Hand-over after visiting a mine survey contractor

They map stopes and drifts that nobody may enter, where satellite signals don't reach. They want a folding quadcopter with a lidar mapping payload that scans floor, walls and roof as it flies. Other survey firms would buy it from our catalogue: plan for 1,000 a year.

**Flight**
- 5.64 kg ready to fly with the mapping unit, plus a 0.5 kg colour camera under it at times.
- Thrust at least 1.4 times the weight with that camera. At least 8 minutes' hover without it.
- Landings at 3 g on rough floors. Nothing but the landing gear within 30 mm of flat ground.
- Dust and dripping water.

**Size**
- Open, propellers turning: 1.0 m square, 450 mm high.
- Folded, with propellers, legs and mapping unit off: 800 x 250 mm in plan.

**What it must fit**
- Their lidar: 103.3 mm across, 71.7 mm high, 0.59 kg, 12 V. Its base has a 1/4-20 thread and two 4 mm dowel holes 88.9 mm apart. It sees a 30 degree band and reaches 100 m.
- Their 22.8 V, 4.28 Ah packs: 120 x 41 x 57 mm, 0.52 kg, with a T slot along the top and blade contacts in front.
- Their 0.3 kg gimbal cameras, flown from the nose without the mapping unit. The contact socket is 40 mm across and needs damping.

**Use**
- All directions scanned every 2 s. The lidar's mounting may add 50 mm of error at 100 m.
- Pilot's view from 20 degrees above level to straight down.
- Packs and mapping unit change without tools. One loose fastener must not drop the unit.

**Cost:** 6,000 euros to make, without the lidar.

We have machining, sheet metal, printing, moulding, electronics and assembly in house. Regular suppliers do castings, forgings, extrusions, composites, rubber, springs, heat treatment and plating.

# The design

**1. Mass and loads**

My mass sum is 1.90 kg fuselage, 1.04 kg packs, 4 x 0.37 kg arms and 1.85 kg mapping unit: 6.27 kg, over the target. I therefore size for 6.77 kg with the camera, which is 66 N in hover and 199 N in a 3 g landing. The mapping unit and camera, 2.35 kg, pull 69 N at 3 g.

**2. Seeing all round with a 30 degree lidar**

Fixed lidars would need six bands to fill 180 degrees: 6 x 0.59 = 3.5 kg. One lidar turned about a second axis does it. Nodding would avoid a slip ring but must reverse the head each sweep, so the head turns endlessly at 30 rpm. Half a turn, 1 s, covers every direction.

- The lidar's middle lies about 2 mm from the scan axis. With some 0.13 kg of neck and cradle up to 40 mm off it, the imbalance is at most 0.07 N m. The direct-drive motor is rated at 0.2 N m, so no gearbox is needed.
- A hollow spindle on two 20 mm bearings leaves room for a 12.5 mm slip ring.
- A 12 x 4 mm rib stiffens the lidar's cradle. With the tongue's section (552 mm4) taken all along, the lidar nods 5.8 N x 63² / (2 x 71,000 x 552) = 0.3 mrad, or 30 mm at 100 m. The plain 3 mm plate (81 mm4) would nod 2 mrad.
- The lidar hangs on the one 1/4-20 thread in its base. If that lets go, a strap of 2 mm sheet, from the neck over the lidar's cap, keeps it on its dowels. At 3 g the lidar bends the strap by 17.4 N x 64³ / (3 x 70,000 x 20) = 1.1 mm, at 56 MPa. With the 0.7 mm gap that makes 1.8 mm at the lidar's middle. The strap's slope there, 0.025, adds up to 1.1 mm at the far dowel: 2.9 mm, and the dowels reach 5 mm in. A clamp ring round the base would widen the turning head. The strap stays inside the head's circle and in the case's shadow, and lies opposite the cradle, so it doesn't add to the imbalance.

**3. Carrying and releasing the mapping unit**

On top, the unit would lose the floor behind the hull. It hangs below instead, with most of its head ahead of the hull. The price is a shadow straight above, from hull and nose bracket.

A 42 mm dovetail slides in from the front. A thumbscrew with a cone clamps it free of play, and a separate sprung catch holds it if the screw loosens. The mount hangs on four through-bolted isolators, rated at 15 N each for about 25 N in all. The bolts hold even if the rubber fails.

**4. Rotors inside two envelopes**

At the 1.0 m limit, 490 mm propellers would just fit, but the longer arms would fold to about 790 of 800 mm. I take 432 mm ones, which need about 13% more ideal hover power and leave packing room.

Hover takes an estimated 0.34 N m per rotor at 4,500 rpm, or 0.37 N m with the camera; the motors are rated at 0.4 N m. That margin is thin for an estimate, so winding heat with the camera must be measured. The controllers hold 20 A, which gives an estimated 26 N each at 5,900 rpm.

The arms are 22 x 1.5 mm carbon tubes. At the ferrule's mouth, 26 N x 170 mm gives 4.4 N m and 9.5 MPa, so strength doesn't set the wall. Stiffness does: I estimate the first mode at 110 Hz, above the rotors' 75 to 98 Hz. A tap test on a locked arm must confirm it.

**5. Folding without play**

A pin latch alone is quicker, but 0.05 mm of play across the 20 mm between pin and arm axis becomes 0.5 mm at the rotor. So a threaded sleeve draws up on a cone at the root, and a ball detent keeps it from turning. The pin stands beside the tube, so the leads run straight through. Each sleeve needs seven turns to free the arm.

Front arms fold forward and rear arms back, parallel to the hull. One root and one ferrule serve all four corners, turned over.

**6. One chassis, chosen by price**

Arms, legs and belly posts meet in a 230 x 130 x 39 mm chassis. Milled, it would start as up to 3.1 kg of plate for a part of about 0.44 kg. I cast it in A356 with 3.5 mm side walls and machine only seats, holes and threads. Price also puts the mapping unit in a moulded nylon case instead of hand-laid carbon. 

**7. Nose**

A moulded frame under the chin, stayed by two braces, carries a damped cross with the gimbal socket. The vision bar is screwed to the cross: two stereo cameras 114 mm apart and the pilot's camera between them. That camera weighs 8 g. Even with all its mass at the lens front, 13 mm out, it needs 1 N mm; the servo is rated at 4.

**8. Legs**

Two 18 x 16 mm carbon struts splay 19 degrees to skids 348 mm apart. A 3 g landing puts 99 N x 85 mm = 8.4 N m on each strut at its socket, or 39 MPa. If a rough floor meets one skid's end first, one strut takes up to 199 N x 185 mm = 37 N m, or 171 MPa. Rubber caps take the ground.

**9. Power and leads**

One pack would hover for about six minutes, so there are two, slid in from the rear on T rails. Each passes an ideal diode on the power board, so neither charges the other. Rotor outlets are fused at 30 A, the mapping unit's at 5 A.

Heavy leads are twisted in pairs to spare the compass. Folding draws up to about 21 mm of lead from bows in the hull. The controllers' heat sinks stand out of the pod lids into the rotor wash.

The fans draw mine air through hull and payload. Foam pads stuck over both intakes hold back coarse dust, and are changed from outside. Against fine dust and damp, the controllers, power board, converter board and computer are to be varnished, with sockets and heat sink faces masked; the model doesn't specify that yet.

**Making**

- Investment cast A356: chassis.
- Moulded PA6-GF30: keel, rails, nose frame, pods, sleeves, propellers, mapping case.
- Moulded PC-ABS: hull shells, vision bar and cover, lidar cap. Shells and keel carry draft.
- Turned or milled 7075: roots, ferrules, spindle, lidar cradle. Most other machined aluminium parts are 6061.
- Sawn 6063 extrusions: dovetail bridge, heat sinks.
- Cut 5052 sheet: mount plates, payload tray, lidar strap.
- Hardened and ground stainless 420: hinge pins, motor shafts.
- Pressed EPDM: skid caps.
- Bought: carbon tubes, motor sets, bearings, slip ring, encoder, cameras, computers, isolators, filter pads.

**Assembly and service**

1. Build motors, pods and arms, each with its controller.
2. Fit leg sockets, roots, posts and boards to the chassis.
3. Add lower shell, rails, nose, bracket, keel and payload mount.
4. Pin on the arms, plug all leads from above, and close the top shell. Four screws reopen it.
5. Clamp in the legs.
6. Wire the scan drive and payload tray in the open, then slide the case over them. Add the lidar last, under its strap.
7. Slide in mapping unit and packs; twist on the propellers.

**Check against the brief**

- Mass 5.64 kg: missed, estimated 6.27 kg. Aluminium chassis, hinges and mount are the main cause. By estimate thrust and hover time still hold, so I ask the buyer whether 0.6 kg more is acceptable, plus a longer nose, which is still to be weighed.
- Thrust 1.4: to be tested; estimated 104 / 66 = 1.6.
- Hover 8 min: to be tested. At 80% discharge and 80% drive efficiency, 156 Wh / (640 W / 0.8 + 60 W) gives about 11 min.
- 3 g landing: not shown. Struts 39 MPa level, but 171 MPa on one skid's end; tube, tee and socket must be worked out for that, then the whole leg tested.
- Ground clearance 30 mm: met as drawn without the colour camera, 37 mm under the turning head. With the colour camera it is still to be checked: the bracket ends 47 mm up, which leaves 17 mm for the camera, and a taller one needs longer legs.
- Open size: met, about 890 x 880 x 395 of 1,000 x 1,000 x 450 mm with the discs swept.
- Folded size: met, about 713 x 217 of 800 x 250 mm.
- Lidar interface: met, 1/4-20 screw and 4 mm dowels 88.9 mm apart. Packs and cameras fit by size, 120 x 41 x 57 mm and a 40 mm socket; their T slot, blades and contacts must be measured on the buyer's own. The nose damping is to be tested.
- Scan every 2 s: met for the directions in view, 1 s. Hull, nose bracket, arms, rotors, legs and the unit's own case hide the rest. That part is missed: would the buyer let it be filled in later, as the aircraft flies on and turns?
- 50 mm at 100 m: not shown. The cradle's bending uses 30 mm. A quarter turn on, its twist uses about 222 N mm x 63 / (26,900 x 1,100) = 0.47 mrad, or 47 mm. Neck, spindle and bearings add to both, so the cradle's tongue must be stiffened, then tested. A single dowel locates the cradle on the neck, so it must be calibrated again after removal.
- Pilot's view: missed straight down, where the lidar's front blocks part of the picture. The travel itself is met, 30 degrees up to 90 down. The whole vision bar must move forward, clear of the lidar, for the camera alone would stand in the stereo pair's view. How far depends on the camera's field of view, and the nose dampers get more overhang.
- Tool-free change: met for packs and mapping unit. The legs need a hex key.
- One loose fastener: met at the dovetail by screw plus catch, and at the lidar by threadlocked screw plus strap. Without the strap, that one screw could drop the lidar. If the spindle's one locknut goes, the glued motor rotor, 35 mm wide, can't pass the 29 mm bore ahead of it.
- Dust and drips: to be tested. The fans draw mine air through hull and payload, so both intakes have filter pads and the boards are to be varnished. The cooling must be tested with the pads on, clean and clogged.
- 6,000 euros: not costed; that must be done for 1,000 a year. Casting, moulding and the shared hinge parts serve it.

The knuckle's outer wall is a weak spot: a 50 N push on a folded arm loads it to an estimated 371 of 480 MPa. It must be made thicker. The mapping unit also covers the downward sensors, so height must then come from the lidar.

The model that follows still lacks the vision bar's new place. That holds up its release, and so do the buyer's two answers and the other points left open above.

design.py (build123d, millimetres) builds the pieces and their assembly, and ends with product, the parts list, where each made piece names the folder of its shop programs. Its other words: bodies: what moves as one, the first standing still; joins: how the copies of a body hold; joints: a tree, each at 0 in the pose drawn; stops: copies that meet at the end of a range; followers: pushed along until they touch; springs: their two ends; cables: drawn only; order: each copy with the way it comes from, and how far; show: about six seconds of the product at work; yearly: how many are made in a year; spec: the ratings, loads, sizes and flows of such a product; drives: what moves each axis; tools: tool points with their payload; balances: it walks, flies, swims or balances. Part 1 of 4:

FILE: design.py
"""Folding survey quadcopter with a turning lidar mapping payload. The nose points to -x."""
import functools
import math

from build123d import *


def both(x, y):
    return [(x, y), (x, -y)]


def four(x, y, at=0):
    return both(at + x, y) + both(at - x, y)


def polar(radius, count, start=0):
    turns = [math.radians(start + 360 * k / count) for k in range(count)]
    return [(radius * math.cos(a), radius * math.sin(a)) for a in turns]


def tan(degrees):
    return math.tan(math.radians(degrees))


CUT = Mode.SUBTRACT
CLEAR = {2: 2.4, 2.5: 2.9, 3: 3.4, 4: 4.5, 6: 6.6}  # clearance drills
PITCH = {2: 0.4, 2.5: 0.45, 3: 0.5, 4: 0.7, 6: 1}
WALL, DRAFT, LEAD_IN, CLINCH_HOLE = 1.6, 1.5, 0.4, 4.2

# ---- Rotor layout
ROTOR_X, ROTOR_Y, ROTOR_Z = 229, 225.5, 362
ARM_SWEEP, DIHEDRAL, CANT, ARM_LENGTH = 54, 7, 5, 215
CORNERS = {"front left": (-1, -1), "front right": (-1, 1), "rear left": (1, -1), "rear right": (1, 1)}
BLADE_ANGLES = (-18, 46, -2, 20)  # from each arm's own direction

# ---- Fold joint: z runs along the arm and x toward the knuckle, to which side it folds
ROOT_D, ROOT_BORE, ROOT_PILOT, ROOT_FLANGE = 28.5, 20.1, 24, 40
ROOT_SEAT, ROOT_FACE, ROOT_NOSE = -14, -9, 20
ROOT_COLLAR, COLLAR_Z, ROOT_FLAT, ROOT_LIP, ROOT_SLOT_FLOOR, ROOT_SCALLOP = 32, (-4, 8), 14, 8, -4.3, 5.9
KNUCKLE_X, KNUCKLE_Z, KNUCKLE_REACH, KNUCKLE_R, KNUCKLE_STOP = 20, 2, 30, 5, 4.7  # the stop is the knuckle's outer wall, so far from the pin
SLOT_RELIEFS = both(KNUCKLE_X + KNUCKLE_STOP - 1.1, ROOT_BORE / 2 - 1.1)
ROOT_SCREWS = [p for angle in (20, 135) for p in both(*polar(17.25, 1, angle)[0])]
LOCK_CONE = [(ROOT_D / 2, 14.5), (13.6, ROOT_NOSE)]  # the sleeve draws up on this taper, which takes all play out of the fold
DETENT_Z, DETENT_BALL, DETENT_STROKE, DETENT_FLUTES = 12.2, 2.4, 0.7, 24  # a ball plunger in the root clicks into the sleeve
ROOT_BUSH_Z = -20  # far enough behind the ferrule's tail that folding cannot pinch the leads
ROOT_OUT = [(11.57, -16), (11.97, -15.6), (11.97, ROOT_SEAT), (ROOT_FLANGE / 2, ROOT_SEAT), (ROOT_FLANGE / 2, ROOT_FACE),
            (ROOT_D / 2, ROOT_FACE), *LOCK_CONE]
ROOT_IN = [(ROOT_BORE / 2, -16), (ROOT_BORE / 2, ROOT_NOSE - LEAD_IN), (ROOT_BORE / 2 + LEAD_IN, ROOT_NOSE)]
PIN_D, PIN_GROOVE = 4, (3.2, -ROOT_FLAT - 0.85, -ROOT_FLAT - 0.2)
PIN_OUT = [(1.68, -16), (1.98, -15.7), (1.98, ROOT_FLAT), (4, ROOT_FLAT), (4, 15), (3.5, 15.5)]
LOCK_THREAD, LOCK_PITCH, LOCK_TRAVEL, LOCK_OFF = 27, 2, 14, 36  # the sleeve's travel to free the hinge, and to leave the ferrule
SHANK_D, FERRULE_TAIL, FERRULE_FLAT, FERRULE_THREAD = 20, -2.5, 9.3, (22, 33)
TAIL_D, LUG_FRONT = 2 * FERRULE_FLAT, 9  # the tail is thinner than the shank, to clear the root as it swings
TUBE_D, TUBE_WALL, TUBE_START, TUBE_LENGTH = 22, 1.5, 25, 166  # this wall puts the arm's first mode near 110 Hz, over the rotor's 75 to 98
TUBE_PIN_Z, TUBE_PIN_HOLE = 39, 2.05  # a pin here clocks the tube to the hinge
FERRULE_OUT = [(SHANK_D / 2, LUG_FRONT), (SHANK_D / 2, FERRULE_THREAD[0]), (12.2, FERRULE_THREAD[0]), (LOCK_THREAD / 2, 23.3),
               (LOCK_THREAD / 2, 31.7), (12.2, FERRULE_THREAD[1]), (12.2, 45)]
FERRULE_IN = [(7, FERRULE_TAIL), (7, TUBE_START), (11.05, TUBE_START), (11.05, 44.6), (11.45, 45)]
SLEEVE_OUT = [(17.6, 10), (17.1, 42), (15.6, 43), (15.4, 48)]
CONE_RUN = (LOCK_CONE[1][1] - LOCK_CONE[0][1]) / (LOCK_CONE[0][0] - LOCK_CONE[1][0])
SLEEVE_IN = [(15.1, 10), (14.45, 11), *[(r, ROOT_NOSE - (r - LOCK_CONE[1][0]) * CONE_RUN) for r in (14.4, LOCK_THREAD / 2)], (LOCK_THREAD / 2, 48)]
SLEEVE_RIBS, SLEEVE_D = 20, 38

# ---- Pod and motor: origin where the motor's axis meets the arm's, x outward
POD_BOTTOM, POD_DECK, POD_TOP = -17, 16, 19
POD_OUT = [(22.2, POD_BOTTOM), (22.5, 0), (22.2, 17.5), (20.7, POD_TOP)]
POD_IN = [(20.4, POD_BOTTOM), (19.9, POD_DECK - 1), (18.9, POD_DECK)]
POD_MOUTH, POD_SOCKET_D, POD_BORE, POD_PASSAGE = -66, 28, 22.05, 16
POD_SHOULDER = TUBE_START + TUBE_LENGTH - ARM_LENGTH
POD_CLAMP, POD_EAR = [(-58, -16), (-44, -16)], 6.6
POD_CLOCK = (-29, 0, -21)  # a screw here enters the tube; with the pin at its other end it fixes the rotor's cant
POD_BOSSES, ESC_TOP, ESC_D, BOARD = both(0, 16), -8, 39, 1.6
ESC_SUPPLY, ESC_SIGNAL, ESC_PHASES = both(-16.4, 3.2), (-10.3, -9.8), [(15.4, -6.8), (16, 0), (15.4, 6.8)]
ESC_COAX, LID_RIB = (16.3, -3.4), (8.5, 16, 10.6)
SINK_X, SINK_W, SINK_BASE, SINK_PAD, SINK_GAP = (-14, 13), 24, 1.5, 0.75, 0.5  # the pad is squeezed into the gap
SINK_TOP = ESC_TOP - BOARD - SINK_GAP
FINS, FIN_X, FIN_T, FIN_H = 6, (-12.5, 7.5), 1, 8.5
FIN_PITCH = (FIN_X[1] - FIN_X[0] - FIN_T) / (FINS - 1)
SINK_SECTION = [(SINK_X[1], -SINK_BASE), (SINK_X[1], 0), (SINK_X[0], 0), (SINK_X[0], -SINK_BASE)] + [
    (FIN_X[0] + k * FIN_PITCH + x, -SINK_BASE - down) for k in range(FINS) for x, down in ((0, 0), (0, FIN_H), (FIN_T, FIN_H), (FIN_T, 0))]
LAMP = [(-3.7, POD_BOTTOM), (3.7, POD_BOTTOM), (3.2, 14), (-3.2, 14)]
BLADE_TIP = -77
MOTOR_SCREWS = polar(12.5, 4, 45)
PHASE_HOLE, PHASE_HOLE_D, PHASE_WAYS = (13, 0), 7, polar(1.6, 3, -120)
MOTOR_BEARINGS, MOTOR_SEAT, STATOR_Z, STATOR_D, STATOR_H, BASE_TOP = (22, 44), 12.99, 29, 35, 15, 24.5
BASE_OUT = [(7.6, 17.5), (8, 17.9), (8, POD_TOP), (20, POD_TOP), (20, BASE_TOP), (9, BASE_TOP), (9, STATOR_Z), (7.98, STATOR_Z),
            (7.98, 47.6), (7.58, 48)]
BASE_IN = [(6.8, 17.5), (MOTOR_SEAT / 2, 17.8), (MOTOR_SEAT / 2, 26), (5.5, 26), (5.5, 44), (MOTOR_SEAT / 2, 44), (MOTOR_SEAT / 2, 47.7), (6.8, 48)]
BELL_RIM, BELL_ROOF, BELL_TOP, SHAFT_D = 23, 50, 56, 5
BELL_OUT = [(22, BELL_RIM), (22, 51), (20.5, 54), (18, BELL_TOP)]
BELL_IN = [(21.1, BELL_RIM), (20.75, BELL_RIM + 0.35), (20.75, 45), (19.5, 45), (19.5, BELL_ROOF)]
BELL_RINGS, BELL_RING_D, BELL_VENTS, BELL_VENT_D = (25, 27.5, 30), 43.4, polar(13.5, 9, 20), 7.5
SHAFT_GROOVE = (4.8, 21.2, 22)  # DIN 471: the ring goes on from the end, inside the base's bore
SHAFT_OUT = [(2.2, 20), (2.49, 20.3), (2.49, 48), (3.5, 48), (3.5, BELL_ROOF), (2.515, BELL_ROOF), (2.515, 58.6), (2.1, 59)]

# ---- Propeller and its twist lock
HUB_Z, HUB_WEB, HUB_D, HUB_BOTTOM, HUB_TOP = 65.5, 3, 34, -6.5, 8.5
HUB_RIM = 4.5  # it carries the blades' pull round the slots
SPOKE_Z = HUB_Z + HUB_WEB / 2
LOCK_POST, LOCK_TOP, HUB_BORE, SPOKE_ROOT, SPOKE_PLAY = 14, 70, 14.1, 2.2, 0.4
SPOKES = {"CW": (4, 11.3), "CCW": (6.5, 9.5)}  # width and reach: one hand is too long for the other's slots, the other too wide
SLOT_CORNER, SLOT_OVERRUN = 2, 1  # the hub's slots have round corners, and run on past the spokes' square ones
LOCK_BORE, LOCK_SCREWS = 5.1, polar(4.8, 3)
PROP_SPRING = dict(wire=1.2, outer=19, active_coils=3, free_length=16, fitted_length=HUB_Z - HUB_WEB / 2 - BELL_TOP)
# radius, chord, thickness, pitch angle, sweep: 432 mm by 152 mm pitch; the root flares into the hub's rim
BLADE = [(11.5, 24, 4.4, 0, 0), (15, 19.5, 4.4, 1, 0), (21, 18, 4.4, 6, 0),
         (30, 22, 4, 15, -1), (50, 37, 3.2, 21, -3), (75, 45, 2.8, 18, -4), (100, 42, 2.5, 13.5, -3.5),
         (130, 36, 2.3, 10.5, -2.5), (160, 29, 2, 8.5, -2), (185, 22, 1.7, 7.5, -2), (204, 16, 1.5, 7, -2.5), (216, 9, 1.3, 6.5, -4)]
BLADE_LAND = 0.8

# ---- Fuselage, in the aircraft's own coordinates
HULL_X, HULL_Y, HULL_CORNER = 120, 70, 105
BELLY_Z, SEAM_Z, SHOULDER_Z, CROWN_Z = 234, 290, 304, 316
CHASSIS_Z, CHASSIS_FLOOR, CHASSIS_TOP, CHASSIS_INSET = 248, 251, 287, 5
CHASSIS_Y, LEG_WALL, CHASSIS_FILLET, SEAT_DEPTH = HULL_Y - CHASSIS_INSET, 60, 0.8, 12
SIDE_WALL, CROSS_RIB = 3.5, 3  # both at full height: the walls carry the arms' bending, the rib the legs'
COLUMN_X, COLUMN_Y = (79, 66), 54  # the inner face of the column that joins a hinge wall to a side wall and takes a cover screw
CHASSIS_ROOM = [*[(x, COLUMN_Y) for x in COLUMN_X], *[(x, CHASSIS_Y - SIDE_WALL) for x in (63, 29)], (21, LEG_WALL), (CROSS_RIB / 2, LEG_WALL)]
CHASSIS_ENDS = {-1: [(135, 23), (106, 23), (106, 34.5)], 1: [(135, 31), (111, 31)]}
CHASSIS_WINDOWS = [(-28, 0, 34, 30), (18, 0, 28, 40), (60, 0, 26, 44), (94, 0, 32, 44)] + [  # x, y, length, width
    (x, s * y, length, width) for s in (1, -1)
    for x, y, length, width in ((-14.5, 44, 21, 24), (22, 44, 36, 24), (-49, 40.5, 26, 34), (67, 41, 32, 18), (-83, 35, 16, 22))]
COVER_SCREWS, COVER_SEAT = four(69, 58), 295
RAIL_Y, RAIL_X = 48, (-30, 45)
RAIL_SCREWS = [p for x in RAIL_X for p in both(x, RAIL_Y)]
CHIN_SCREWS = both(-97, 28)
POSTS, POST_LENGTH, POST_STUD, POST_THREAD = both(-68, 28) + both(39, 19), 65, 7, 11
BATTERY_LEADS = both(-52, 37)
DUCTS, DUCT_SIZE, DUCT_TOP = both(-53.5, 36), (10.5, 18.5), 253  # they pass an XT60 plug, and line the leads' way through the chassis
POWER_X, POWER_Z, POWER_SIZE, POWER_HOLES = 45, 257, (72, 84), four(31, 26)
POWER_PLUGS = {"battery": (-29, 11), "front": (-14, 37), "rear": (14, 37), "payload": (30, 13), "logic": (30, -15), "switch": (-8, 0)}
FAN_X, FAN_Z, FAN_SIZE, FAN_CORNER, FAN_HOLES = -80, 252, 40, 3, [(-16, 16), (16, -16)]
CONTROLLER_X, VISION_X, RADIO_X, MODULE_EAR = -28, -25, 88, 28
VISION_SOCKETS = (-14, 43, 258)  # they stand up through the floor, and are plugged from above
GNSS_X, INFRARED_X = -49, -18  # the compass in the receiver lies well forward of the power board
TAIL_LEADS, MAIN_SWITCH, GROMMET_HOLE = [(-15, 266), (15, 266)], (0, 279), 12.5  # y, z; the holes pass a plug
NOSE_Z, NOSE_SIZE, NOSE_DEPTH, NOSE_SCREWS = 264.5, (78, 49), 9, [(-28, 2), (28, 2)]
GRILLE_SLOTS, GRILLE_PITCH, NOSE_FILTER = 7, 6.5, (47, 33, 5)
NOSE_LEADS, CAMERA_BUSH = [(-16.5, -15), (16.5, -15)], (5, 3.2, 3)
KEEL_Z = CHASSIS_Z - POST_LENGTH - WALL
KEEL_FRONT, KEEL_STEP, KEEL_REAR, KEEL_HEAD, KEEL_SPINE = -82, -44, 50, 67.5, 27  # it ends short of the batteries' grips
KEEL_CHEEK, KEEL_RIBS, KEEL_RIB_PITCH = (-68, 46), 4, 4.5  # x and y at which the head's corner faces leave its side and its front
DOWN_X, DOWN_EYES = -5, four(8, 11)  # for flights without the lidar unit, which covers them and gives height and position itself
COLLAR_TOP, LUG_INSET = 237.5, WALL + 0.75
KEEL_LUGS = [(x, y, 16, 1.2) for x, y in four(24, KEEL_SPINE - LUG_INSET, -6)] + [(x, 0, 1.2, 16) for x in (KEEL_FRONT + LUG_INSET, KEEL_REAR - LUG_INSET)]
LAP_H, LAP_INSET, EAVES = 2.5, 0.7, 0.3  # the top shell laps over a lip of the lower one
BATTERY_X, BATTERY_SIZE, SOCKET_Z = -43, (120, 41, 57), 208
BATTERY_CREASE = [(4, -50), (34, -50), (61, -11)]  # from the pack's front and top
RAIL_H, RAIL_NECK, RAIL_HEAD, RAIL_LEDGE, BELLY_GRIP = 8.5, 9, 15, -5.5, 8
LATCH_T, LATCH_HOOK, LATCH_PLAY, RAIL_LEAD = 2.2, 2, 0.6, 3

# ---- Gimbal bracket: a frame on the fuselage, from which the carrier hangs by four damper balls
FRONT_DAMPER, REAR_DAMPER = (-172, 50, 229), (-106, 47, 218)
DAMPERS = [(x, s * y, z) for x, y, z in (FRONT_DAMPER, REAR_DAMPER) for s in (1, -1)]
DAMPER_H, EYE_D, EYE_CUP, EYE_HOLE, EYE_T = 16, 18, 14, 8, 3
BEAM_H, BEAM_WALL, BEAM_LEAN, CROSS_W = 6, 2.2, 0.3, 10
FRAME_Z = [z + DAMPER_H / 2 for _, _, z in (FRONT_DAMPER, REAR_DAMPER)]  # undersides, front and rear
CARRIER_Z = [z - DAMPER_H - EYE_T for z in FRAME_Z]
# x, y, underside and width at each knee of an arm
FRAME_ARM = [(FRONT_DAMPER[0], 49, FRAME_Z[0], 13), (-161, 45, FRAME_Z[0], 15), (-126, 29, FRAME_Z[1], 18), (*CHIN_SCREWS[0], FRAME_Z[1], 14)]
CARRIER_ARM = [(-147, 11, CARRIER_Z[0], 14), (-134, 21, CARRIER_Z[0], 16), (-116, 38, CARRIER_Z[1], 15), (*REAR_DAMPER[:2], CARRIER_Z[1], 13)]
CARRIER_FRONT, CHIN_BEAM_X = -176, -100
RING_X, RING_Z, RING_D, RING_H, RING_PLUG_Z, RING_LEAD_Z = -158, 210, 46, 14, 215.5, 193
BRACE_FEET = [(y, FRAME_Z[0] + BEAM_H / 2) for y in (33, -33)]  # y, z
BRACE_T, BRACE_EYE, BRACE_BOSS, BRACE_PILOT = 4, 8, 6, (1.85, 7)

# ---- Vision bar: z runs forward from its back, y up from the stereo cameras' height
BAR_X, BAR_Z, BAR_DEPTH, STEREO_BASE, BARREL_D, BARREL_LENGTH, CAMERA_D = -184, 217, 13, 114, 16, 21, 10
STEREO_EYES = [(-STEREO_BASE / 2, 0), (STEREO_BASE / 2, 0)]
BAR_WING = [(18, 1.5), (STEREO_BASE / 2, -6), (STEREO_BASE / 2, 6), (18, 20)]
PILOT_Y, PILOT_Z, PILOT_D, PILOT_W, PILOT_LENS, PILOT_TILT = 11, 15, 16, 20, (11, 13), [-30, 90]  # tilt: from up to straight down
FORK_HALF, FORK_BACK, FORK_GAP, TRUNNION_D = 23, 10.5, 10.3, 4
TILT_MOTOR, TILT_SHAFT = (12.7, 12.3, 20.8), (2, 0.6, 5)  # diameter and ends; diameter, flat and depth in the camera
BAR_SCREWS, BAR_LEADS = [(-36, 4), (36, 4)], [(x, 15.5) for x, _ in NOSE_LEADS]

# ---- Legs: z runs up the strut from the skid's axis
SKID_Y, SKID_Z, SKID_D, SKID_LENGTH, SPLAY = 174, 15, 16, 330, 19
STRUT_D, STRUT_START, SOCKET_MOUTH, SOCKET_H, SOCKET_DEPTH, SOCKET_D = 18, 11, 260, 30, 27, 25
LEG_TUBE_WALL, KEY_D, KEY_NOTCH, KEY_Z = 1, 3, 6, 280.5  # a notch in each end of the strut takes a key in the tee and a pin in the socket
SOCKET_SCREWS, SOCKET_FLANGE = [(x, z) for x in (-16, 16) for z in (260, 277)], (39, 4.5)
SOCKET_POCKET = (263.5, 19, 13, 8)  # height of its middle, width, length, depth
SOCKET_CLAMP, SOCKET_EAR, SOCKET_SLIT = (15.5, 10), 6.5, 1.5
TEE_HALF, TEE_STEM = 26, 34
CAP_OUT = [(10.5, -22), (14, -17), (15, -13), (15, -4), (14.2, -3.2), (14.2, -2), (15, -1.2), (15, 3), (12, 6)]
CAP_FLUTES = polar(15.6, 12)

# ---- Payload: origin at the lidar's centre; round pieces have z along the scan axis, toward the tail
PAYLOAD_X, HEAD_ANGLE = -145, -10
CASE_TOP, CASE_BOTTOM, CASE_HALF, CASE_WALL = 37, -22, 68, 1.2
SHOULDER_R, FLANK_R, BILGE_R = 13, 80, 26  # each side of the case is these three arcs, from the roof down
CASE_WAIST, CASE_TAPER = 240, 0.009  # the wall thickens inward from both ends to where the two cores meet
CASE_FRONT, CASE_REAR, BULKHEAD_FACE, PANEL_FACE, SPIGOT = 95.5, 293.5, 87, 301, 8
CASE_SCREW_HEIGHTS, CASE_SCREW_Z = (20, -1), (CASE_FRONT + 4, CASE_REAR - 4)
VENTS, VENT_X, VENT_PITCH, VENT_SIZE = 9, 150, 6.5, (22, 3.4)  # two rows in the roof, sheltered by the bridge
INTAKES, INTAKE_SIZE, VENT_WEB, CASE_FILTER = 6, (18, VENT_SIZE[1]), 4, (46, 50, 5)  # two more over the fan, sheltered by the hull
FAN_SEAL_H, FAN_SEAL_T, FAN_SEAL_Z = 25, 3, 1.8  # a foam strip round the fan reaches the roof, so that it draws outside air
CHIN_R, BARREL_END, NECK_FACE, NECK_BACK, NECK_D = 37, 110, 63, 84, 36
SEAL_Z, SCAN_BEARINGS, SCAN_STATOR_Z, SCAN_STATOR_D = 85, (89.5, 111), 98, 60
BULKHEAD_NOSE = [(19, 84.5), (23.3, BULKHEAD_FACE)]
BULKHEAD_IN = [(16.4, 84.5), (15.99, 84.9), (15.99, 96.5), (14.5, 96.5), (14.5, SCAN_STATOR_Z), (30, SCAN_STATOR_Z), (30, BARREL_END - LEAD_IN), (30 + LEAD_IN, BARREL_END)]
BULKHEAD_FLOOR, IMU_Y, IMU_HOLES = 90, 47, [(0, -1), (0, 23)]
END_BELL_SCREWS, END_BELL_FACE, SCAN_LEAD = four(28.2, 16.2), 113, (-23.5, 0)
END_BELL_OUT = [(29.67, 106.5), (29.97, 106.8), (29.97, BARREL_END), (35, BARREL_END), (35, END_BELL_FACE), (18.5, END_BELL_FACE), (18.5, 117.6), (18.1, 118)]
END_BELL_IN = [(27.5, 106.5), (27.5, 109.5), (14.5, 109.5), (14.5, 111), (15.99, 111), (15.99, 117.6), (16.4, 118)]
SPINDLE_FACE, SPINDLE_THREAD, SPINDLE_SCREWS = 80, (121, 128), polar(8, 4, 45)  # M20 x 1
SPINDLE_OUT = [(11.5, SPINDLE_FACE), (11.99, 80.5), (11.99, 87.5), (11, 89.5), (10.005, 89.5), (10.005, 96.5), (9.99, 96.8), (9.99, 127.3),
               (9.3, 128)]  # the cone at 87.5 leads the seal's lip on
SPINDLE_IN = [(3.5, SPINDLE_FACE), (3.5, 106), (6.5, 106), (6.5, 128)]
STAY_Z, STAY_T, SLIP_SCREWS, READER_SCREWS, READER_H = 131, 2, both(0, 9.5), [(-7, 24), (7, 24)], 10
LIDAR_D, LIDAR_H, LIDAR_BASE, LIDAR_WINDOW = 103.3, 71.7, 38, (19, 57)
LIDAR_DOWELS = [(-44.45, 0), (44.45, 0)]  # the lidar's standard base: 1/4-20 and two dowels 88.9 apart
DIAMOND_D, DIAMOND_LAND, DIAMOND_WIDTH = 3.97, 1, 2.8  # the dowel by the neck is relieved along the line of centres, so that both go in
CRADLE_T, CRADLE_SCREWS, CRADLE_DOWEL, NECK_FLOOR, NECK_HOLE = 3, both(74, 11), (79, 0), 77, 9
CRADLE_WINDOWS = polar(30, 4, 45)
CRADLE_RIB_START, CRADLE_RIB_W, CRADLE_RIB_H = 7, 12, 4  # it keeps the lidar from nodding as the head turns
LIDAR_CAP_OUT = [(53.6, 59), (53.3, 71.5), (52.7, 72.7), (51.5, 73.3)]
LIDAR_CAP_IN = [(52, 59), (51.85, LIDAR_H)]
STRAP_T, STRAP_ROOF, STRAP_FOOT = 2, LIDAR_BASE - LIDAR_CAP_OUT[-1][1] - 0.7, 26  # it stands 0.7 clear of the cap
STRAP_Z, STRAP_TIP, STRAP_W, STRAP_SCREWS = (64, 82.5), -12, 30, [(21, 68), (21, 79)]
PANEL_WALL = 2
PANEL_SOCKETS, PANEL_AERIALS, PANEL_BUTTON = [(-40, 23), (40, 23)], [(-50, -5), (50, -5)], (28, -8)
PANEL_USB, PANEL_LAMP = (-6.5, 17, 37, 20), (-13, -8, 45, 8)  # middle, width, height
PANEL_VENTS = [(y, z) for y in [*range(-55, -30, 4), *range(19, 56, 4)] for z in (4, 8, 12)]
AERIAL_SPLAY, AERIAL_RAKE, AERIAL_LENGTH = 14, 30, 66
LOOP, LOOP_R, LOOP_W, LOOP_T, LOOP_GAP, LOOP_SEAT = [(111, CASE_BOTTOM), (134, -56), (177, -56), (151, CASE_BOTTOM)], 8, 36, 3.5, 24, 3
LOOP_SCREWS = four(6, 15, 150)  # for the camera
TRAY_X, TRAY_W, TRAY_T, TRAY_Z = (123, 284), 92, 1.5, CASE_BOTTOM + 4
TRAY_SCREWS, BRACKET_SCREWS = both(236, 35), both(136, 9)
TAB_Y, TAB_HOLE_Z, TAB_TOP = (41, 49), -10.2, -6.2  # two bent tabs tie the tray to the bulkhead, so that both are wired before the case goes on
TAB_SCREWS = [(s * sum(TAB_Y) / 2, TAB_HOLE_Z) for s in (1, -1)]
CONVERTER_X, CONVERTER_SIZE, CONVERTER_HOLES = 162, (46, 88), four(18, 39)
CONVERTER_PLUGS = {"supply": (0, 38), "computer": (17, 24), "control": (17, -22), "motor": (0, -39), "lidar": (-3, -8)}
COMPUTER_X, COMPUTER_HOLES, STANDOFF_H = 236, four(42, 39), 8
TRAY_STANDOFFS = [(CONVERTER_X + x, y) for x, y in CONVERTER_HOLES] + [(COMPUTER_X + x, y) for x, y in COMPUTER_HOLES]

# ---- Quick release, in payload coordinates: a 42 mm dovetail with 60 degree flanks
BRIDGE_X, BRIDGE_FOOT, BRIDGE_SHOULDER, DOVETAIL_TOP, DOVETAIL_HALF = (95, 184), 39.7, 51.5, 57.5, 21


def flank(z):
    """Half the dovetail's width at that height."""
    return DOVETAIL_HALF + (z - DOVETAIL_TOP + 0.5) * tan(30)


BRIDGE_HALF = [(3, 53.5), (4, 54.5), (14, 54.5), (14, 48.8), (26.2, 48.8), (45.2, CASE_TOP), (58, CASE_TOP), (58, BRIDGE_FOOT), (46, BRIDGE_FOOT),
               (27, BRIDGE_SHOULDER), (flank(BRIDGE_SHOULDER), BRIDGE_SHOULDER), (DOVETAIL_HALF, DOVETAIL_TOP - 0.5), (DOVETAIL_HALF, DOVETAIL_TOP)]
BRIDGE_SECTION = BRIDGE_HALF + [(-y, z) for y, z in reversed(BRIDGE_HALF)]
BRIDGE_SCREWS, STOP_X, BRIDGE_LEAD = both(105.5, 52) + both(176, 52), 101, 1.5
RECEIVER_X, RECEIVER_HALF, RECEIVER_Z, HOUSING_Y = (95, 176), 32, (52, 69), 69
GROOVE_PLAY, FLARE, FLARE_TIP = 0.5, 2, 0.5  # clamped, the dovetail lies on the roof and the left flank; the mouth flares at 30 degrees
RECEIVER_SCREWS = [(109, 10), (136, -12), (171, 0)]
CLAMP_X, CLAMP_Z, CLAMP_THREAD = 128, 55.2, (1.2, 15)
CLAMP_OUT = [(0.3, 0.3 * tan(30)), (2, 2 * tan(30)), (2, 17), (3, 17), (3, 49), (6.5, 49), (7, 49.5), (7, 55.5), (6.5, 56)]
CLAMP_RELIEF = (3, CLAMP_THREAD[1], CLAMP_OUT[2][1])
CATCH_X, CATCH_HALF, CATCH_Z, CATCH_TRAVEL = 159, 5.9, (54, 59.5, 68.8), 5
CATCH_TOOTH, CATCH_PAD, CATCH_SEAT, CATCH_AXIS_Z = (-23, -17), (20, 3), -12, 64.2
CATCH_SPRING = dict(wire=0.7, outer=6.5, active_coils=10, free_length=24, fitted_length=18)
PLATE_X, PLATE_W, PLATE_T, DOUBLER_X, DOUBLER_W = (67, 194), 155, 1.5, (101, 176.5), 40
PLATE_ISOLATORS = [(x - PAYLOAD_X, y) for x, y in POSTS]
ISOLATOR_H, ISOLATOR_HOLE, ISOLATOR_FOOT, ISOLATOR_WASHER = 8, 9, 4, (12, 4.3, 1)
PAYLOAD_Z = KEEL_Z - ISOLATOR_H - PLATE_T - RECEIVER_Z[1]


# ---- Frames
def arm_frame(sx, sy):
    sweep = sy * (ARM_SWEEP if sx > 0 else 180 - ARM_SWEEP)
    return Pos(sx * ROTOR_X, sy * ROTOR_Y, ROTOR_Z) * Rot(Z=sweep) * Rot(Y=-DIHEDRAL) * Rot(X=CANT * sx * sy) * Pos(0, 0, -HUB_Z)


AXIAL = Plane.YZ.location  # lays a piece's z along x
FLIP = Rot(X=180)
HANDS = [sx * sy for sx, sy in CORNERS.values()]  # 1: the arm folds clockwise
SPINS = [-hand for hand in HANDS]  # 1: the rotor turns clockwise; so its drag and its canted thrust yaw the aircraft the same way, 56 N mm a newton
ARMS = [arm_frame(*corner) for corner in CORNERS.values()]
HINGES = [arm * Pos(-ARM_LENGTH, 0, 0) for arm in ARMS]
FOLDS = [hinge * AXIAL for hinge in HINGES]
ROOTS = [fold * Rot(Z=90 + 90 * hand) for fold, hand in zip(FOLDS, HANDS)]
KNUCKLES = [hinge * Pos(KNUCKLE_Z, -hand * KNUCKLE_X, 0) for hinge, hand in zip(HINGES, HANDS)]
ON_PIN = Plane((KNUCKLE_X, 0, KNUCKLE_Z), x_dir=(1, 0, 0), z_dir=(0, -1, 0))
ROTORS = [arm * Rot(Z=angle) for arm, angle in zip(ARMS, BLADE_ANGLES)]
SIDES = [Rot(Z=0), Rot(Z=180)]
LEGS = [side * Pos(0, SKID_Y, SKID_Z) * Rot(X=SPLAY) for side in SIDES]
TO_SOCKET = (LEGS[0] * Pos(0, 0, SOCKET_MOUTH)).inverse()
NOSE = Plane((-HULL_X, 0, NOSE_Z), x_dir=(0, -1, 0), z_dir=(-1, 0, 0)).location
BAR = Plane((BAR_X, 0, BAR_Z), x_dir=(0, -1, 0), z_dir=(-1, 0, 0)).location
PILOT = BAR * Pos(0, PILOT_Y, PILOT_Z) * AXIAL  # z along the tilt axis, y along the line of sight
PAYLOAD = Pos(PAYLOAD_X, 0, PAYLOAD_Z)
SCAN = PAYLOAD * AXIAL
HEAD = SCAN * Rot(Z=HEAD_ANGLE)
ON_NECK = Plane((LIDAR_BASE, 0, 0), x_dir=(0, 0, 1), z_dir=(-1, 0, 0)).location
LIDAR = HEAD * ON_NECK


def facing(point, way):
    """A place whose z points out of the work."""
    return Plane(point, z_dir=way).location


def on(points, z, frame=Pos(), turn=Pos()):
    return [frame * Pos(x, y, z) * turn for x, y in points]


def stacked(frames, heights):
    return [frame * Pos(0, 0, z) for frame in frames for z in heights]


CASE_WIDEST = CASE_TOP - SHOULDER_R
FLANK_ANGLE = math.degrees(math.asin((CASE_WIDEST - CASE_BOTTOM - BILGE_R) / (FLANK_R - BILGE_R)))
FLANK_CENTRE = Vector(CASE_HALF - FLANK_R, CASE_WIDEST)
# centre, radius, and the angles between which it runs
CASE_ARCS = [(FLANK_CENTRE + polar(FLANK_R - BILGE_R, 1, -FLANK_ANGLE)[0], BILGE_R, -90, -FLANK_ANGLE), (FLANK_CENTRE, FLANK_R, -FLANK_ANGLE, 0),
             (Vector(CASE_HALF - SHOULDER_R, CASE_WIDEST), SHOULDER_R, 0, 90)]


def case_seats(z, inset=0):
    """The four screw seats in the crowned sides of the payload case."""
    ways = [Vector(math.sqrt(FLANK_R ** 2 - (h - CASE_WIDEST) ** 2), h - CASE_WIDEST) for h in CASE_SCREW_HEIGHTS]
    return [facing((s * (FLANK_CENTRE.X + out.X), CASE_WIDEST + out.Y, z), (s * out.X, out.Y, 0)) * Pos(0, 0, -inset) for s in (1, -1) for out in ways]


SPIGOT_INSET, CASE_THREAD = CASE_WALL + 0.2, 10
SOCKET_SEATS = [TO_SOCKET * facing((x, CHASSIS_Y, z), (0, -1, 0)) for x, z in SOCKET_SCREWS]
KEY_SEAT = TO_SOCKET * facing((0, CHASSIS_Y, KEY_Z), (0, -1, 0))
LEG_SEATS = [side * facing((x, CHASSIS_Y, z), (0, 1, 0)) for side in SIDES for x, z in SOCKET_SCREWS]
DETENT_HOLE = [(3.7, 0.7), (2.98, 5)]  # counterbore and press fit: diameter, depth
DETENT_SEAT = facing((-ROOT_D / 2, 0, DETENT_Z), (-1, 0, 0))
CLAMP_SEAT = facing((CLAMP_X, RECEIVER_HALF, CLAMP_Z), (0, 1, 0))
NOSE_SEATS = on(NOSE_SCREWS, -CHASSIS_INSET, NOSE)
CHASSIS_TAPS = (RAIL_SCREWS + CHIN_SCREWS + [(FAN_X + x, y) for x, y in FAN_HOLES]
                + both(VISION_X, MODULE_EAR) + both(RADIO_X, MODULE_EAR))
POWER_BOSSES = [(POWER_X + x, y) for x, y in POWER_HOLES]


# ---- Sketches and features that many pieces share
def level(z):
    return Plane.XY.offset(z)


def outline(points, plane=Plane.XY, radius=0):
    with BuildSketch(plane) as sketch:
        Polygon(*points, align=None)
        if radius:
            fillet(sketch.vertices(), radius)
    return sketch.sketch


def half(outer, inner=None):
    """The half section of a round piece; both lists of (radius, z) rise."""
    inner = inner or [(0, outer[0][1]), (0, outer[-1][1])]
    return outline([*outer, *reversed(inner)], Plane.XZ)


def pad(x, y, length, width, radius=0, plane=Plane.XY):
    with BuildSketch(plane) as sketch, Locations((x, y)):
        RectangleRounded(length, width, radius) if radius else Rectangle(length, width)
    return sketch.sketch


def mirrored(points):
    return points + [(x, -y) for x, y in reversed(points)]


def quartered(points):
    return mirrored(points + [(-x, y) for x, y in reversed(points)])


def block(x, y, z, radius=0, mode=Mode.ADD):
    """A prism between pairs of limits, with round upright corners."""
    extrude(pad(sum(x) / 2, sum(y) / 2, abs(x[1] - x[0]), abs(y[1] - y[0]), radius, level(z[0])), z[1] - z[0], mode=mode)


def rounds(d, z0, z1, at=((0, 0),), mode=Mode.ADD, d1=None):
    """Bosses or holes from z0 up to z1 at each place; d1 gives them draft."""
    stand = (Align.CENTER, Align.CENTER, Align.MIN)
    with Locations(*at), Locations((0, 0, z0)):
        if d1 is None:
            Cylinder(d / 2, z1 - z0, align=stand, mode=mode)
        else:
            Cone(d / 2, d1 / 2, z1 - z0, align=stand, mode=mode)


def pilot_depth(d, depth):
    return depth + 3 * PITCH[d]


def blind(d, depth, seats):
    """Drilled holes that end in the drill's point."""
    rounds(d, -depth, 0.5, seats, CUT)
    rounds(0, -depth - d / 2 / tan(59), -depth, seats, CUT, d1=d)


def tapped(d, depth, seats):
    blind(d - PITCH[d], pilot_depth(d, depth), seats)
    rounds(d, -depth, 0.5, seats, CUT)


def turned(outer, inner=None):
    with BuildPart() as piece:
        revolve(half(outer, inner), Axis.Z)
    return piece.part


def tube(d, bore, length):
    with BuildPart() as piece:
        rounds(d, 0, length)
        rounds(bore, 0, length, mode=CUT)
    return piece.part


def groove(d, z0, z1):
    revolve(half([(d, z0), (d, z1)], [(d / 2, z0), (d / 2, z1)]), Axis.Z, mode=CUT)


def coil(spring):
    return tube(spring["outer"], spring["outer"] - 2 * spring["wire"], spring["fitted_length"])


# ---- Fold joint
def root_slot():
    """Where the arm swings out and its lug turns."""
    end = KNUCKLE_X + KNUCKLE_STOP
    return pad(end / 2, 0, end, ROOT_BORE)


def keyhole(d, reach, width, radius=0):
    """A round with a tongue toward +x."""
    with BuildSketch() as plan:
        Circle(d / 2)
        Rectangle(reach, width, align=(Align.MIN, Align.CENTER))
        if radius:
            fillet([v for v in plan.vertices() if 0 < v.X < d / 2], radius)
    return plan.sketch


def root_collar():
    return keyhole(ROOT_COLLAR, KNUCKLE_REACH, 2 * ROOT_FLAT, 4.2)


def make_hinge_root():
    """A flanged cradle for the arm, with the knuckle on the side of its collar."""
    back, front = COLLAR_Z
    with BuildPart() as root:
        extrude(level(back) * root_collar(), front - back)
        fillet(root.edges().filter_by(Axis.Y).group_by(Axis.X)[-1], KNUCKLE_R)
        rounds(ROOT_SCALLOP, back, front, ROOT_SCREWS[2:], CUT)  # the screws' heads pass here
        rounds(ROOT_BORE, back, front, mode=CUT)
        revolve(half(ROOT_OUT, ROOT_IN), Axis.Z)
        extrude(level(ROOT_SLOT_FLOOR) * root_slot(), ROOT_NOSE - ROOT_SLOT_FLOOR, mode=CUT)
        rounds(CLEAR[3], back, front, SLOT_RELIEFS, CUT)  # they clear the corners that the cutter leaves
        block((ROOT_LIP, ROOT_D), (-ROOT_D, ROOT_D), (front, ROOT_NOSE), mode=CUT)
        rounds(PIN_D, -ROOT_D, ROOT_D, [ON_PIN.location], CUT)
        rounds(CLEAR[3], ROOT_SEAT, ROOT_FACE, ROOT_SCREWS, CUT)
        for d, depth in DETENT_HOLE:
            rounds(d, -depth, 0, [DETENT_SEAT], CUT)
    return root.part


FERRULE_PIN = facing((0, -FERRULE_OUT[-1][0], TUBE_PIN_Z), (0, -1, 0))


def lug_plan():
    """The ferrule's lug about its pin; the heel lies on the knuckle's wall when the arm is folded."""
    r, top, turn = KNUCKLE_Z - FERRULE_TAIL, LUG_FRONT - KNUCKLE_Z, math.radians(ARM_SWEEP)
    heel = [((KNUCKLE_STOP - z * math.sin(turn)) / math.cos(turn), z) for z in (top - 2, top)]
    with BuildSketch() as lug:
        Circle(r)
        Polygon((-KNUCKLE_X, -r), (0, -r), *polar(r, 1, ARM_SWEEP - 10), *heel, (-KNUCKLE_X, top), align=None)
    return lug.sketch


def make_arm_ferrule():
    with BuildPart() as ferrule:
        extrude(ON_PIN * lug_plan(), FERRULE_FLAT, both=True)
        rounds(TAIL_D, FERRULE_TAIL, LUG_FRONT)
        revolve(half(FERRULE_OUT), Axis.Z)
        revolve(half(FERRULE_IN), Axis.Z, mode=CUT)
        rounds(PIN_D, -SHANK_D, SHANK_D, [ON_PIN.location], CUT)
        rounds(TUBE_PIN_HOLE, -2, 0, [FERRULE_PIN], CUT)
    return ferrule.part


def make_hinge_pin():
    with BuildPart() as pin:
        revolve(half(PIN_OUT), Axis.Z)
        groove(*PIN_GROOVE)
    return pin.part


def make_lock_sleeve(bore=SLEEVE_IN):
    with BuildPart() as rib:
        loft([pad(SLEEVE_D / 2 - 1.5, 0, 3, 2.8, 0.6, level(SLEEVE_OUT[0][1])), pad(SLEEVE_D / 2 - 2, 0, 3, 2, 0.6, level(40))])
    with BuildPart() as sleeve:
        revolve(half(SLEEVE_OUT, bore), Axis.Z)
        with PolarLocations(0, SLEEVE_RIBS):
            add(rib.part)
        rounds(3, SLEEVE_OUT[0][1], LOCK_CONE[0][1] - 0.5, polar(ROOT_D / 2 + DETENT_STROKE - 1.45, DETENT_FLUTES), CUT, d1=2.85)
    return sleeve.part


def arm_tube():
    with BuildPart() as arm:
        add(tube(TUBE_D, TUBE_D - 2 * TUBE_WALL, TUBE_LENGTH))
        for d, s, z in ((TUBE_PIN_HOLE, 1, TUBE_PIN_Z), (TUBE_PIN_HOLE, -1, TUBE_PIN_Z), (2.3, -1, ARM_LENGTH + POD_CLOCK[0])):  # a pin hole for each hand
            rounds(d, -3, 0, [facing((0, s * TUBE_D / 2, z - TUBE_START), (0, s, 0))], CUT)
    return arm.part


# ---- Pod
def pod_slit():
    with BuildPart() as slit:
        extrude(outline([(-0.9, -20), (0.9, -20), (0.7, -9), (-0.7, -9)], Plane.YZ.offset(POD_MOUTH)), 34)
    return slit.part


def pod_core():
    """The tapered bore that the pod is moulded with."""
    return AXIAL * turned([(10.85, POD_MOUTH), (10.4, POD_SHOULDER), (POD_PASSAGE / 2 + 0.1, POD_SHOULDER), (POD_PASSAGE / 2, -17)])


def make_motor_pod(machined=True):
    with BuildPart() as pod:
        revolve(half(POD_OUT), Axis.Z)
        rounds(POD_SOCKET_D, POD_MOUTH, -12, [AXIAL])
        loft([pad(-51, 0, 25, 2 * POD_EAR - 0.1, 1, level(-20)), pad(-51, 0, 26, 2 * POD_EAR + 0.15, 1, level(-10))])
        rounds(5.6, 0, 9, [POD_CLOCK], d1=6)
        revolve(half(POD_IN), Axis.Z, mode=CUT)
        rounds(4.6, ESC_TOP, POD_DECK + 1, POD_BOSSES, d1=5.6)
        for x, y in POD_BOSSES:  # ribs tie the bosses to the wall
            loft([pad(x, y * 1.2, 1.4, 3.4, 0, level(ESC_TOP)), pad(x, y * 1.2, 2, 3.4, 0, level(POD_DECK + 1))])
        rounds(1.75, ESC_TOP, 0, POD_BOSSES, CUT)
        add(pod_core(), mode=CUT)
        add(pod_slit(), mode=CUT)
        extrude(outline(LAMP, Plane.YZ.offset(18)), 6, mode=CUT)
        rounds(16.2, POD_DECK, POD_TOP, mode=CUT)
        rounds(CLEAR[3], POD_DECK, POD_TOP, MOTOR_SCREWS, CUT)
        rounds(PHASE_HOLE_D, POD_DECK, POD_TOP, [PHASE_HOLE], CUT)
        if machined:
            rounds(POD_BORE, POD_MOUTH, POD_SHOULDER, [AXIAL], CUT)
            rounds(1.75, 0, 11, [POD_CLOCK], CUT)
            rounds(1.75, -8, 8, on(POD_CLAMP, 0, Plane.XZ.location), CUT)
            rounds(2.4, 0, 8, on(POD_CLAMP, 0, Plane.XZ.location), CUT)
    return pod.part


def make_lamp_lens():
    with BuildPart() as lens:
        extrude(outline([(y - math.copysign(0.1, y), z - math.copysign(0.1, z)) for y, z in LAMP], radius=0.5), 2.8)
    return lens.part


def antenna_room():
    with BuildPart() as room:
        loft([pad(15, 0, 6, 17.4, 2, level(BLADE_TIP + WALL)), pad(15.5, 0, 9, 19.6, 3.5, level(POD_BOTTOM))])
    return room.part


def make_antenna_housing():
    """The pod's lid, with the well of the heat sink and the hollow blade that hangs from it."""
    under, seat = POD_BOTTOM - WALL, SINK_TOP - SINK_BASE
    well_x, well_length, well_width = sum(FIN_X) / 2, FIN_X[1] - FIN_X[0] + 0.3, SINK_W + 0.3
    start, end, rib_y = LID_RIB
    with BuildPart() as housing:
        revolve(half([(21.7, under), (22.18, under + 0.5), POD_OUT[0]]), Axis.Z)
        loft([pad(15, 0, 9.2, 20.6, 3, level(BLADE_TIP)), pad(15.5, 0, 12.4, 23, 4.5, level(POD_BOTTOM))])
        lip = half([(20.25, POD_BOTTOM), (20.2, -15.6), (19.8, -15)], [(18.9, POD_BOTTOM), (19, -15)])
        revolve(Rot(Z=45) * lip, Axis.Z, 270)
        rounds(5, POD_BOTTOM, ESC_TOP - BOARD, POD_BOSSES, d1=4.7)
        loft([pad(well_x, 0, well_length + 3 - less, well_width + 3.6 - less, 0.6, level(z)) for z, less in ((POD_BOTTOM, 0), (seat + 1, 0.25))])
        for s in (1, -1):
            loft([pad(11, s * 9.3, 4.6, 1.4, 0.5, level(BLADE_TIP)), pad(11.2, s * 9.6, 6.4, 3.2, 0.5, level(POD_BOTTOM))])  # the blade's edge ribs
            loft([pad((start + end) / 2, s * rib_y, end - start - less, 1.4 - less, 0, level(z))  # it carries a knock on the blade to the screws
                  for z, less in ((POD_BOTTOM, 0), (seat, 0.25))])
        loft([pad(well_x, 0, well_length + more, well_width + more, 0, level(z)) for z, more in ((under, 0), (seat, 0.25))], mode=CUT)
        block((SINK_X[0] - 1, SINK_X[1]), (-well_width / 2 - 0.125, well_width / 2 + 0.125), (seat, SINK_TOP), mode=CUT)
        add(antenna_room(), mode=CUT)
        rounds(2.4, under, ESC_TOP, POD_BOSSES, CUT)
    return housing.part


def make_heat_sink():
    """It lies under the controller's bridge and shuts the pod; its fins stand out of the lid into the rotor's wash."""
    with BuildPart() as sink:
        extrude(outline(SINK_SECTION, Plane.XZ), SINK_W / 2, both=True)
    return sink.part


def make_speed_controller():
    with BuildPart() as board:
        rounds(ESC_D, 0, BOARD)
        rounds(2.4, 0, BOARD, POD_BOSSES + [ESC_COAX], CUT)
        rounds(1.75, 0, BOARD, ESC_SUPPLY + ESC_PHASES, CUT)  # the leads are soldered in here
    return board.part

# ---- Motor
def make_motor_base():
    with BuildPart() as base:
        revolve(half(BASE_OUT, BASE_IN), Axis.Z)
        rounds(3, POD_TOP, BASE_TOP, MOTOR_SCREWS, CUT)
        rounds(PHASE_HOLE_D, POD_TOP, BASE_TOP, [PHASE_HOLE], CUT)
    return base.part


def make_motor_bell():
    with BuildPart() as bell:
        revolve(half(BELL_OUT, BELL_IN + [(SHAFT_D / 2, BELL_ROOF), (SHAFT_D / 2, BELL_TOP)]), Axis.Z)
        for z in BELL_RINGS:
            groove(BELL_RING_D, z, z + 1)
        rounds(BELL_VENT_D, BELL_ROOF, BELL_TOP, BELL_VENTS, CUT)
        rounds(2, BELL_ROOF, BELL_TOP, LOCK_SCREWS, CUT)
    return bell.part


def make_motor_shaft():
    with BuildPart() as shaft:
        revolve(half(SHAFT_OUT), Axis.Z)
        groove(*SHAFT_GROOVE)
    return shaft.part


def lock_profile(hand):
    reach = SPOKES[hand][1]
    return [(LOCK_POST / 2 - LEAD_IN, BELL_TOP), (LOCK_POST / 2, BELL_TOP + LEAD_IN), (LOCK_POST / 2, SPOKE_Z), (reach, SPOKE_Z), (reach, LOCK_TOP)]


def spoke_plan(d, width, reach, corner=0):
    with BuildSketch() as spokes:
        Circle(d / 2)
        with PolarLocations(reach / 2, 3):
            Rectangle(reach, width)
        fillet([v for v in spokes.vertices() if abs(math.hypot(v.X, v.Y) - d / 2) < 0.01 and v.X < d / 2 - 0.01], SPOKE_ROOT)
        if corner:
            fillet([v for v in spokes.vertices() if math.hypot(v.X, v.Y) > reach], corner)
    return spokes.sketch


def propeller_lock(hand):
    width, reach = SPOKES[hand]
    with BuildPart() as lock:
        revolve(half(lock_profile(hand)), Axis.Z)
        extrude(Pos(0, 0, SPOKE_Z) * spoke_plan(LOCK_POST, width, reach + 2), 20, both=True, mode=Mode.INTERSECT)
        rounds(LOCK_BORE, BELL_TOP, LOCK_TOP, mode=CUT)
        rounds(2.2, BELL_TOP, LOCK_TOP, LOCK_SCREWS, CUT)
    return lock.part


def make_propeller_lock_cw():
    return propeller_lock("CW")


def make_propeller_lock_ccw():
    return propeller_lock("CCW")


def make_propeller_spring():
    return coil(PROP_SPRING)


def chord_point(row, share, rise=0):
    """A point of a blade section: share runs from -0.5 at the trailing edge to 0.5 at the leading edge."""
    radius, chord, _, angle, sweep = row
    return Vector(radius, sweep + share * chord * math.cos(math.radians(angle)), share * chord * math.sin(math.radians(angle)) + rise)


def blade_section(row):
    fullness = ((-0.5, 0), (-0.2, 0.62), (0.15, 1), (0.38, 0.68), (0.5, 0))
    upper, lower = ([chord_point(row, s, side * BLADE_LAND / 2 + part * f * (row[2] - BLADE_LAND)) for s, f in fullness]
                    for side, part in ((1, 1.08), (-1, 0.08)))
    spread = [s for s, _ in fullness]
    return Face(Wire([Edge.make_spline(upper, parameters=spread), Edge.make_line(upper[-1], lower[-1]),
                      Edge.make_spline(lower, parameters=spread), Edge.make_line(lower[0], upper[0])]))


@functools.cache
def propeller_body():
    r, web, bore, well = HUB_D / 2, HUB_WEB / 2, HUB_BORE / 2, HUB_D / 2 - HUB_RIM
    with BuildPart() as blade:
        loft([blade_section(row) for row in BLADE])
    with BuildPart() as body:
        revolve(half([(r - 1, HUB_BOTTOM), (r - 0.1, -3), (r, 0), (r - 0.2, HUB_TOP - 0.6), (r - 0.8, HUB_TOP)]), Axis.Z)
        with PolarLocations(0, 2):
            add(blade.part)
        revolve(half([(well + 0.2, HUB_BOTTOM), (well, -web), (bore + 0.6, -web), (bore, 0.6 - web), (bore, web), (well, web), (well + 0.4, HUB_TOP)]),
                Axis.Z, mode=CUT)
    return body.part


def propeller(hand):
    """Each is balanced on a mandrel after moulding, by sanding the heavier blade"""
    width, reach = SPOKES[hand]
    with BuildPart() as piece:
        add(propeller_body())
        slots = spoke_plan(HUB_BORE, width + 2 * SPOKE_PLAY, reach + SLOT_OVERRUN, SLOT_CORNER)  # the spokes pass here, then turn 60 degrees
        extrude(Rot(Z=60) * slots, HUB_WEB / 2, both=True, mode=CUT)
        for side, height in ((1, 2.8), (-1, 0.5)):  # the stops that take the torque, and the detents
            with BuildSketch(level(HUB_WEB / 2)), PolarLocations(reach + SLOT_OVERRUN, 3), Locations((0, side * (width / 2 + 0.85))):
                Rectangle(6.2, 1.6)
            extrude(amount=height)
        if hand == "CW":  # notches in the rim tell this hand by touch
            with BuildSketch(level(HUB_TOP)), PolarLocations(HUB_D / 2, 3, 60):
                Rectangle(2 * HUB_RIM + 1, 3)
            extrude(amount=-1, mode=CUT)
            mirror(about=Plane.XZ, mode=Mode.REPLACE)
    return piece.part


def make_propeller_cw():
    return propeller("CW")


def make_propeller_ccw():
    return propeller("CCW")


# ---- Fuselage
def hull_plan(z, inset, radius=8):
    """The fuselage's octagon; each corner face is square to its arm."""
    c, s = math.cos(math.radians(ARM_SWEEP)), math.sin(math.radians(ARM_SWEEP))
    x, y, corner = HULL_X - inset, HULL_Y - inset, HULL_CORNER - inset
    return outline(quartered([(x, (corner - x * c) / s), ((corner - y * s) / c, y)]), level(z), radius)


@functools.cache
def belly(wall=0):
    with BuildPart() as skin:
        loft([hull_plan(z, wall + (SEAM_Z - z) * tan(DRAFT), 8 - wall) for z in (BELLY_Z + wall, SEAM_Z)])
        fillet(skin.edges().group_by(Axis.Z)[0], 1 if wall else 1.5)
    return skin.part


@functools.cache
def crown(wall=0):
    """The top shell's skin: a bevelled rim, a spine that slopes to the nose, and a saddle over the legs."""
    w = wall
    with BuildPart() as spine:
        loft([pad(0, 0, 228 - 3 * w, 82 - 2 * w, 22 - w, level(299 - w)), pad(8, 0, 168 - 2 * w, 62 - 2 * w, 10 - w, level(CROWN_Z - w))])
        fillet(spine.edges().group_by(Axis.Z)[-1], 5 - w)
    with BuildPart() as saddle:
        loft([pad(0, 0, 100 - 2 * w, 137 - 2 * w, 6 - w, level(297 - w)), pad(0, 0, 86 - 2 * w, 120 - 2 * w, 6 - w, level(309 - w))])
        fillet(saddle.edges().group_by(Axis.Z)[-1], 3 - w)
    with BuildPart() as skin:
        loft([hull_plan(SEAM_Z, w - EAVES, 8 - w + EAVES), hull_plan(297 - w / 2, w + 0.3, 8 - w), hull_plan(SHOULDER_Z - w, 8 + w / 2, 8 - w)], ruled=True)
        add(spine.part)
        add(saddle.part)
    return skin.part


def corner_planes(reach):
    """For each arm, an upright plane across it at that distance from the middle; its origin lies at the root's height."""
    planes = []
    for hinge, (sx, sy) in zip(HINGES, CORNERS.values()):
        out = Vector(sx * math.cos(math.radians(ARM_SWEEP)), sy * math.sin(math.radians(ARM_SWEEP)))
        middle = (hinge * Pos(ROOT_FACE, 0, 0)).position
        planes.append(Plane(middle + out * (reach - middle.dot(out)), x_dir=(-out.Y, out.X, 0), z_dir=out))
    return planes


def belly_notches():
    """Openings that run out at the seam: arm roots, leg sockets and the air intake."""
    gap = SOCKET_FLANGE[0] / 2 + 0.3
    with BuildPart() as notches:
        for plane in corner_planes(HULL_CORNER - 7):
            with BuildSketch(plane):
                with BuildLine():
                    ThreePointArc((-20.4, 0), (0, -20.4), (20.4, 0))
                    Polyline((20.4, 0), (21, 25), (-21, 25), (-20.4, 0))
                make_face()
            extrude(amount=9)
        for side in SIDES:
            extrude(side * outline([(-gap, 251), (gap, 251), (gap + 0.8, 295), (-gap - 0.8, 295)], Plane.XZ.offset(HULL_Y - 6), 0.5), 8)
        extrude(outline([(-34, 243), (34, 243), (35, 295), (-35, 295)], Plane.YZ.offset(-HULL_X - 2), 2), 8)
    return notches.part


def ducts(foot, below, above):
    """The two lead ducts from foot up, so much larger than their bore below and above."""
    for at in DUCTS:
        loft([pad(*at, *(size + 2 * more for size in DUCT_SIZE), 3 + more, level(z)) for z, more in ((foot, below), (DUCT_TOP, above))])


def belly_recesses():
    with BuildPart() as recesses:
        with BuildSketch(level(BELLY_Z)), Locations((96, 0)), GridLocations(0, 7, 1, 7):  # air outlet
            SlotOverall(22, 3)
        extrude(amount=WALL)
        rounds(9, BELLY_Z, COLLAR_TOP, POSTS, d1=9.2)
        ducts(BELLY_Z, 0, 0.25)
    return recesses.part


def make_lower_shell(machined=True):
    with BuildPart() as shell:
        add(belly())
        add(belly(WALL), mode=CUT)
        rounds(7.8, BELLY_Z + 1, CHASSIS_Z, RAIL_SCREWS + CHIN_SCREWS, d1=7.2)
        rounds(11.4, BELLY_Z + 1, COLLAR_TOP, POSTS, d1=11.2)  # collars and ducts keep drips from the keel, and the air outlet drains them
        ducts(BELLY_Z + 1, WALL, WALL - 0.25)
        with BuildSketch(level(SEAM_Z)):
            add(hull_plan(0, LAP_INSET, 8 - LAP_INSET))
            add(hull_plan(0, WALL, 8 - WALL), mode=CUT)
        extrude(amount=LAP_H, dir=(0, 0, 1))
        for lug in KEEL_LUGS:  # they locate the keel, and take the payload's side loads from it
            extrude(pad(*lug, 0.4, level(BELLY_Z)), -2.5)
        for x in (-78, 15):  # floor ribs
            loft([pad(x, 0, 1.3, 104, 0, level(BELLY_Z + 1)), pad(x, 0, 1, 100, 0, level(BELLY_Z + 6))])
        rounds(3.8, BELLY_Z, CHASSIS_Z, RAIL_SCREWS + CHIN_SCREWS, CUT, d1=CLEAR[3])
        add(belly_notches(), mode=CUT)
        add(belly_recesses(), mode=CUT)
        if machined:
            rounds(GROMMET_HOLE, HULL_X - 5, HULL_X, on(TAIL_LEADS + [MAIN_SWITCH], 0, AXIAL), CUT)
    return shell.part


def crown_recesses():
    with BuildPart() as recesses:
        rounds(6.2, COVER_SEAT, SHOULDER_Z, COVER_SCREWS, d1=6.6)
        rounds(6.3, CROWN_Z - WALL, CROWN_Z, both(INFRARED_X, 6))
    return recesses.part


def make_top_shell():
    with BuildPart() as tongues:  # they close the notches over the arm roots
        for plane in corner_planes(HULL_CORNER - 1.3):
            up = SEAM_Z - plane.origin.Z
            flat = Plane(plane.origin, x_dir=plane.x_dir, z_dir=(0, 0, 1))
            loft([pad(0, 0, 40.8, 1.3, 0, flat.offset(7)), pad(0, 0, 41.5, 1.9, 0, flat.offset(up + 7))])
            rounds(40.8, -3, 3, [plane.location], CUT)
    with BuildPart() as shell:
        add(crown())
        add(crown(WALL), mode=CUT)
        extrude(hull_plan(SEAM_Z, LAP_INSET - 0.1, 8.1 - LAP_INSET), LAP_H + 0.2, (0, 0, 1), mode=CUT)
        add(tongues.part)
        for x, y in both(0, HULL_Y - WALL / 2):  # rain lips over the leg sockets
            loft([pad(x, y, SOCKET_FLANGE[0] + wider, deep, 0, level(z)) for z, wider, deep in ((286.2, 1.3, 1.3), (SEAM_Z + LAP_H + 1, 1.6, 1.5))])
        rounds(9.4, COVER_SEAT - WALL, SHOULDER_Z - 1, COVER_SCREWS, d1=9.8)
        rounds(6.8, CHASSIS_TOP, COVER_SEAT, COVER_SCREWS, d1=7.2)
        rounds(3.6, CHASSIS_TOP, COVER_SEAT, COVER_SCREWS, CUT, d1=CLEAR[3])
        add(crown_recesses(), mode=CUT)
    return shell.part


NOSE_RIM = Plane((0, SEAM_Z - NOSE_Z, 0), x_dir=(1, 0, 0), z_dir=(0, -tan(DRAFT), 1))  # it lies on the lower shell's drafted face


def nose_skin(wall=0):
    w, h = (size - 2 * wall for size in NOSE_SIZE)
    with BuildPart() as skin:
        loft([pad(0, 0, w, h, 6 - wall, level(-2)), pad(0, 0, w - 4, h - 2, 6 - wall, level(NOSE_DEPTH - wall))])
        fillet(skin.edges().group_by(Axis.Z)[-1], 3 - wall)
        split(bisect_by=NOSE_RIM)
    return skin.part
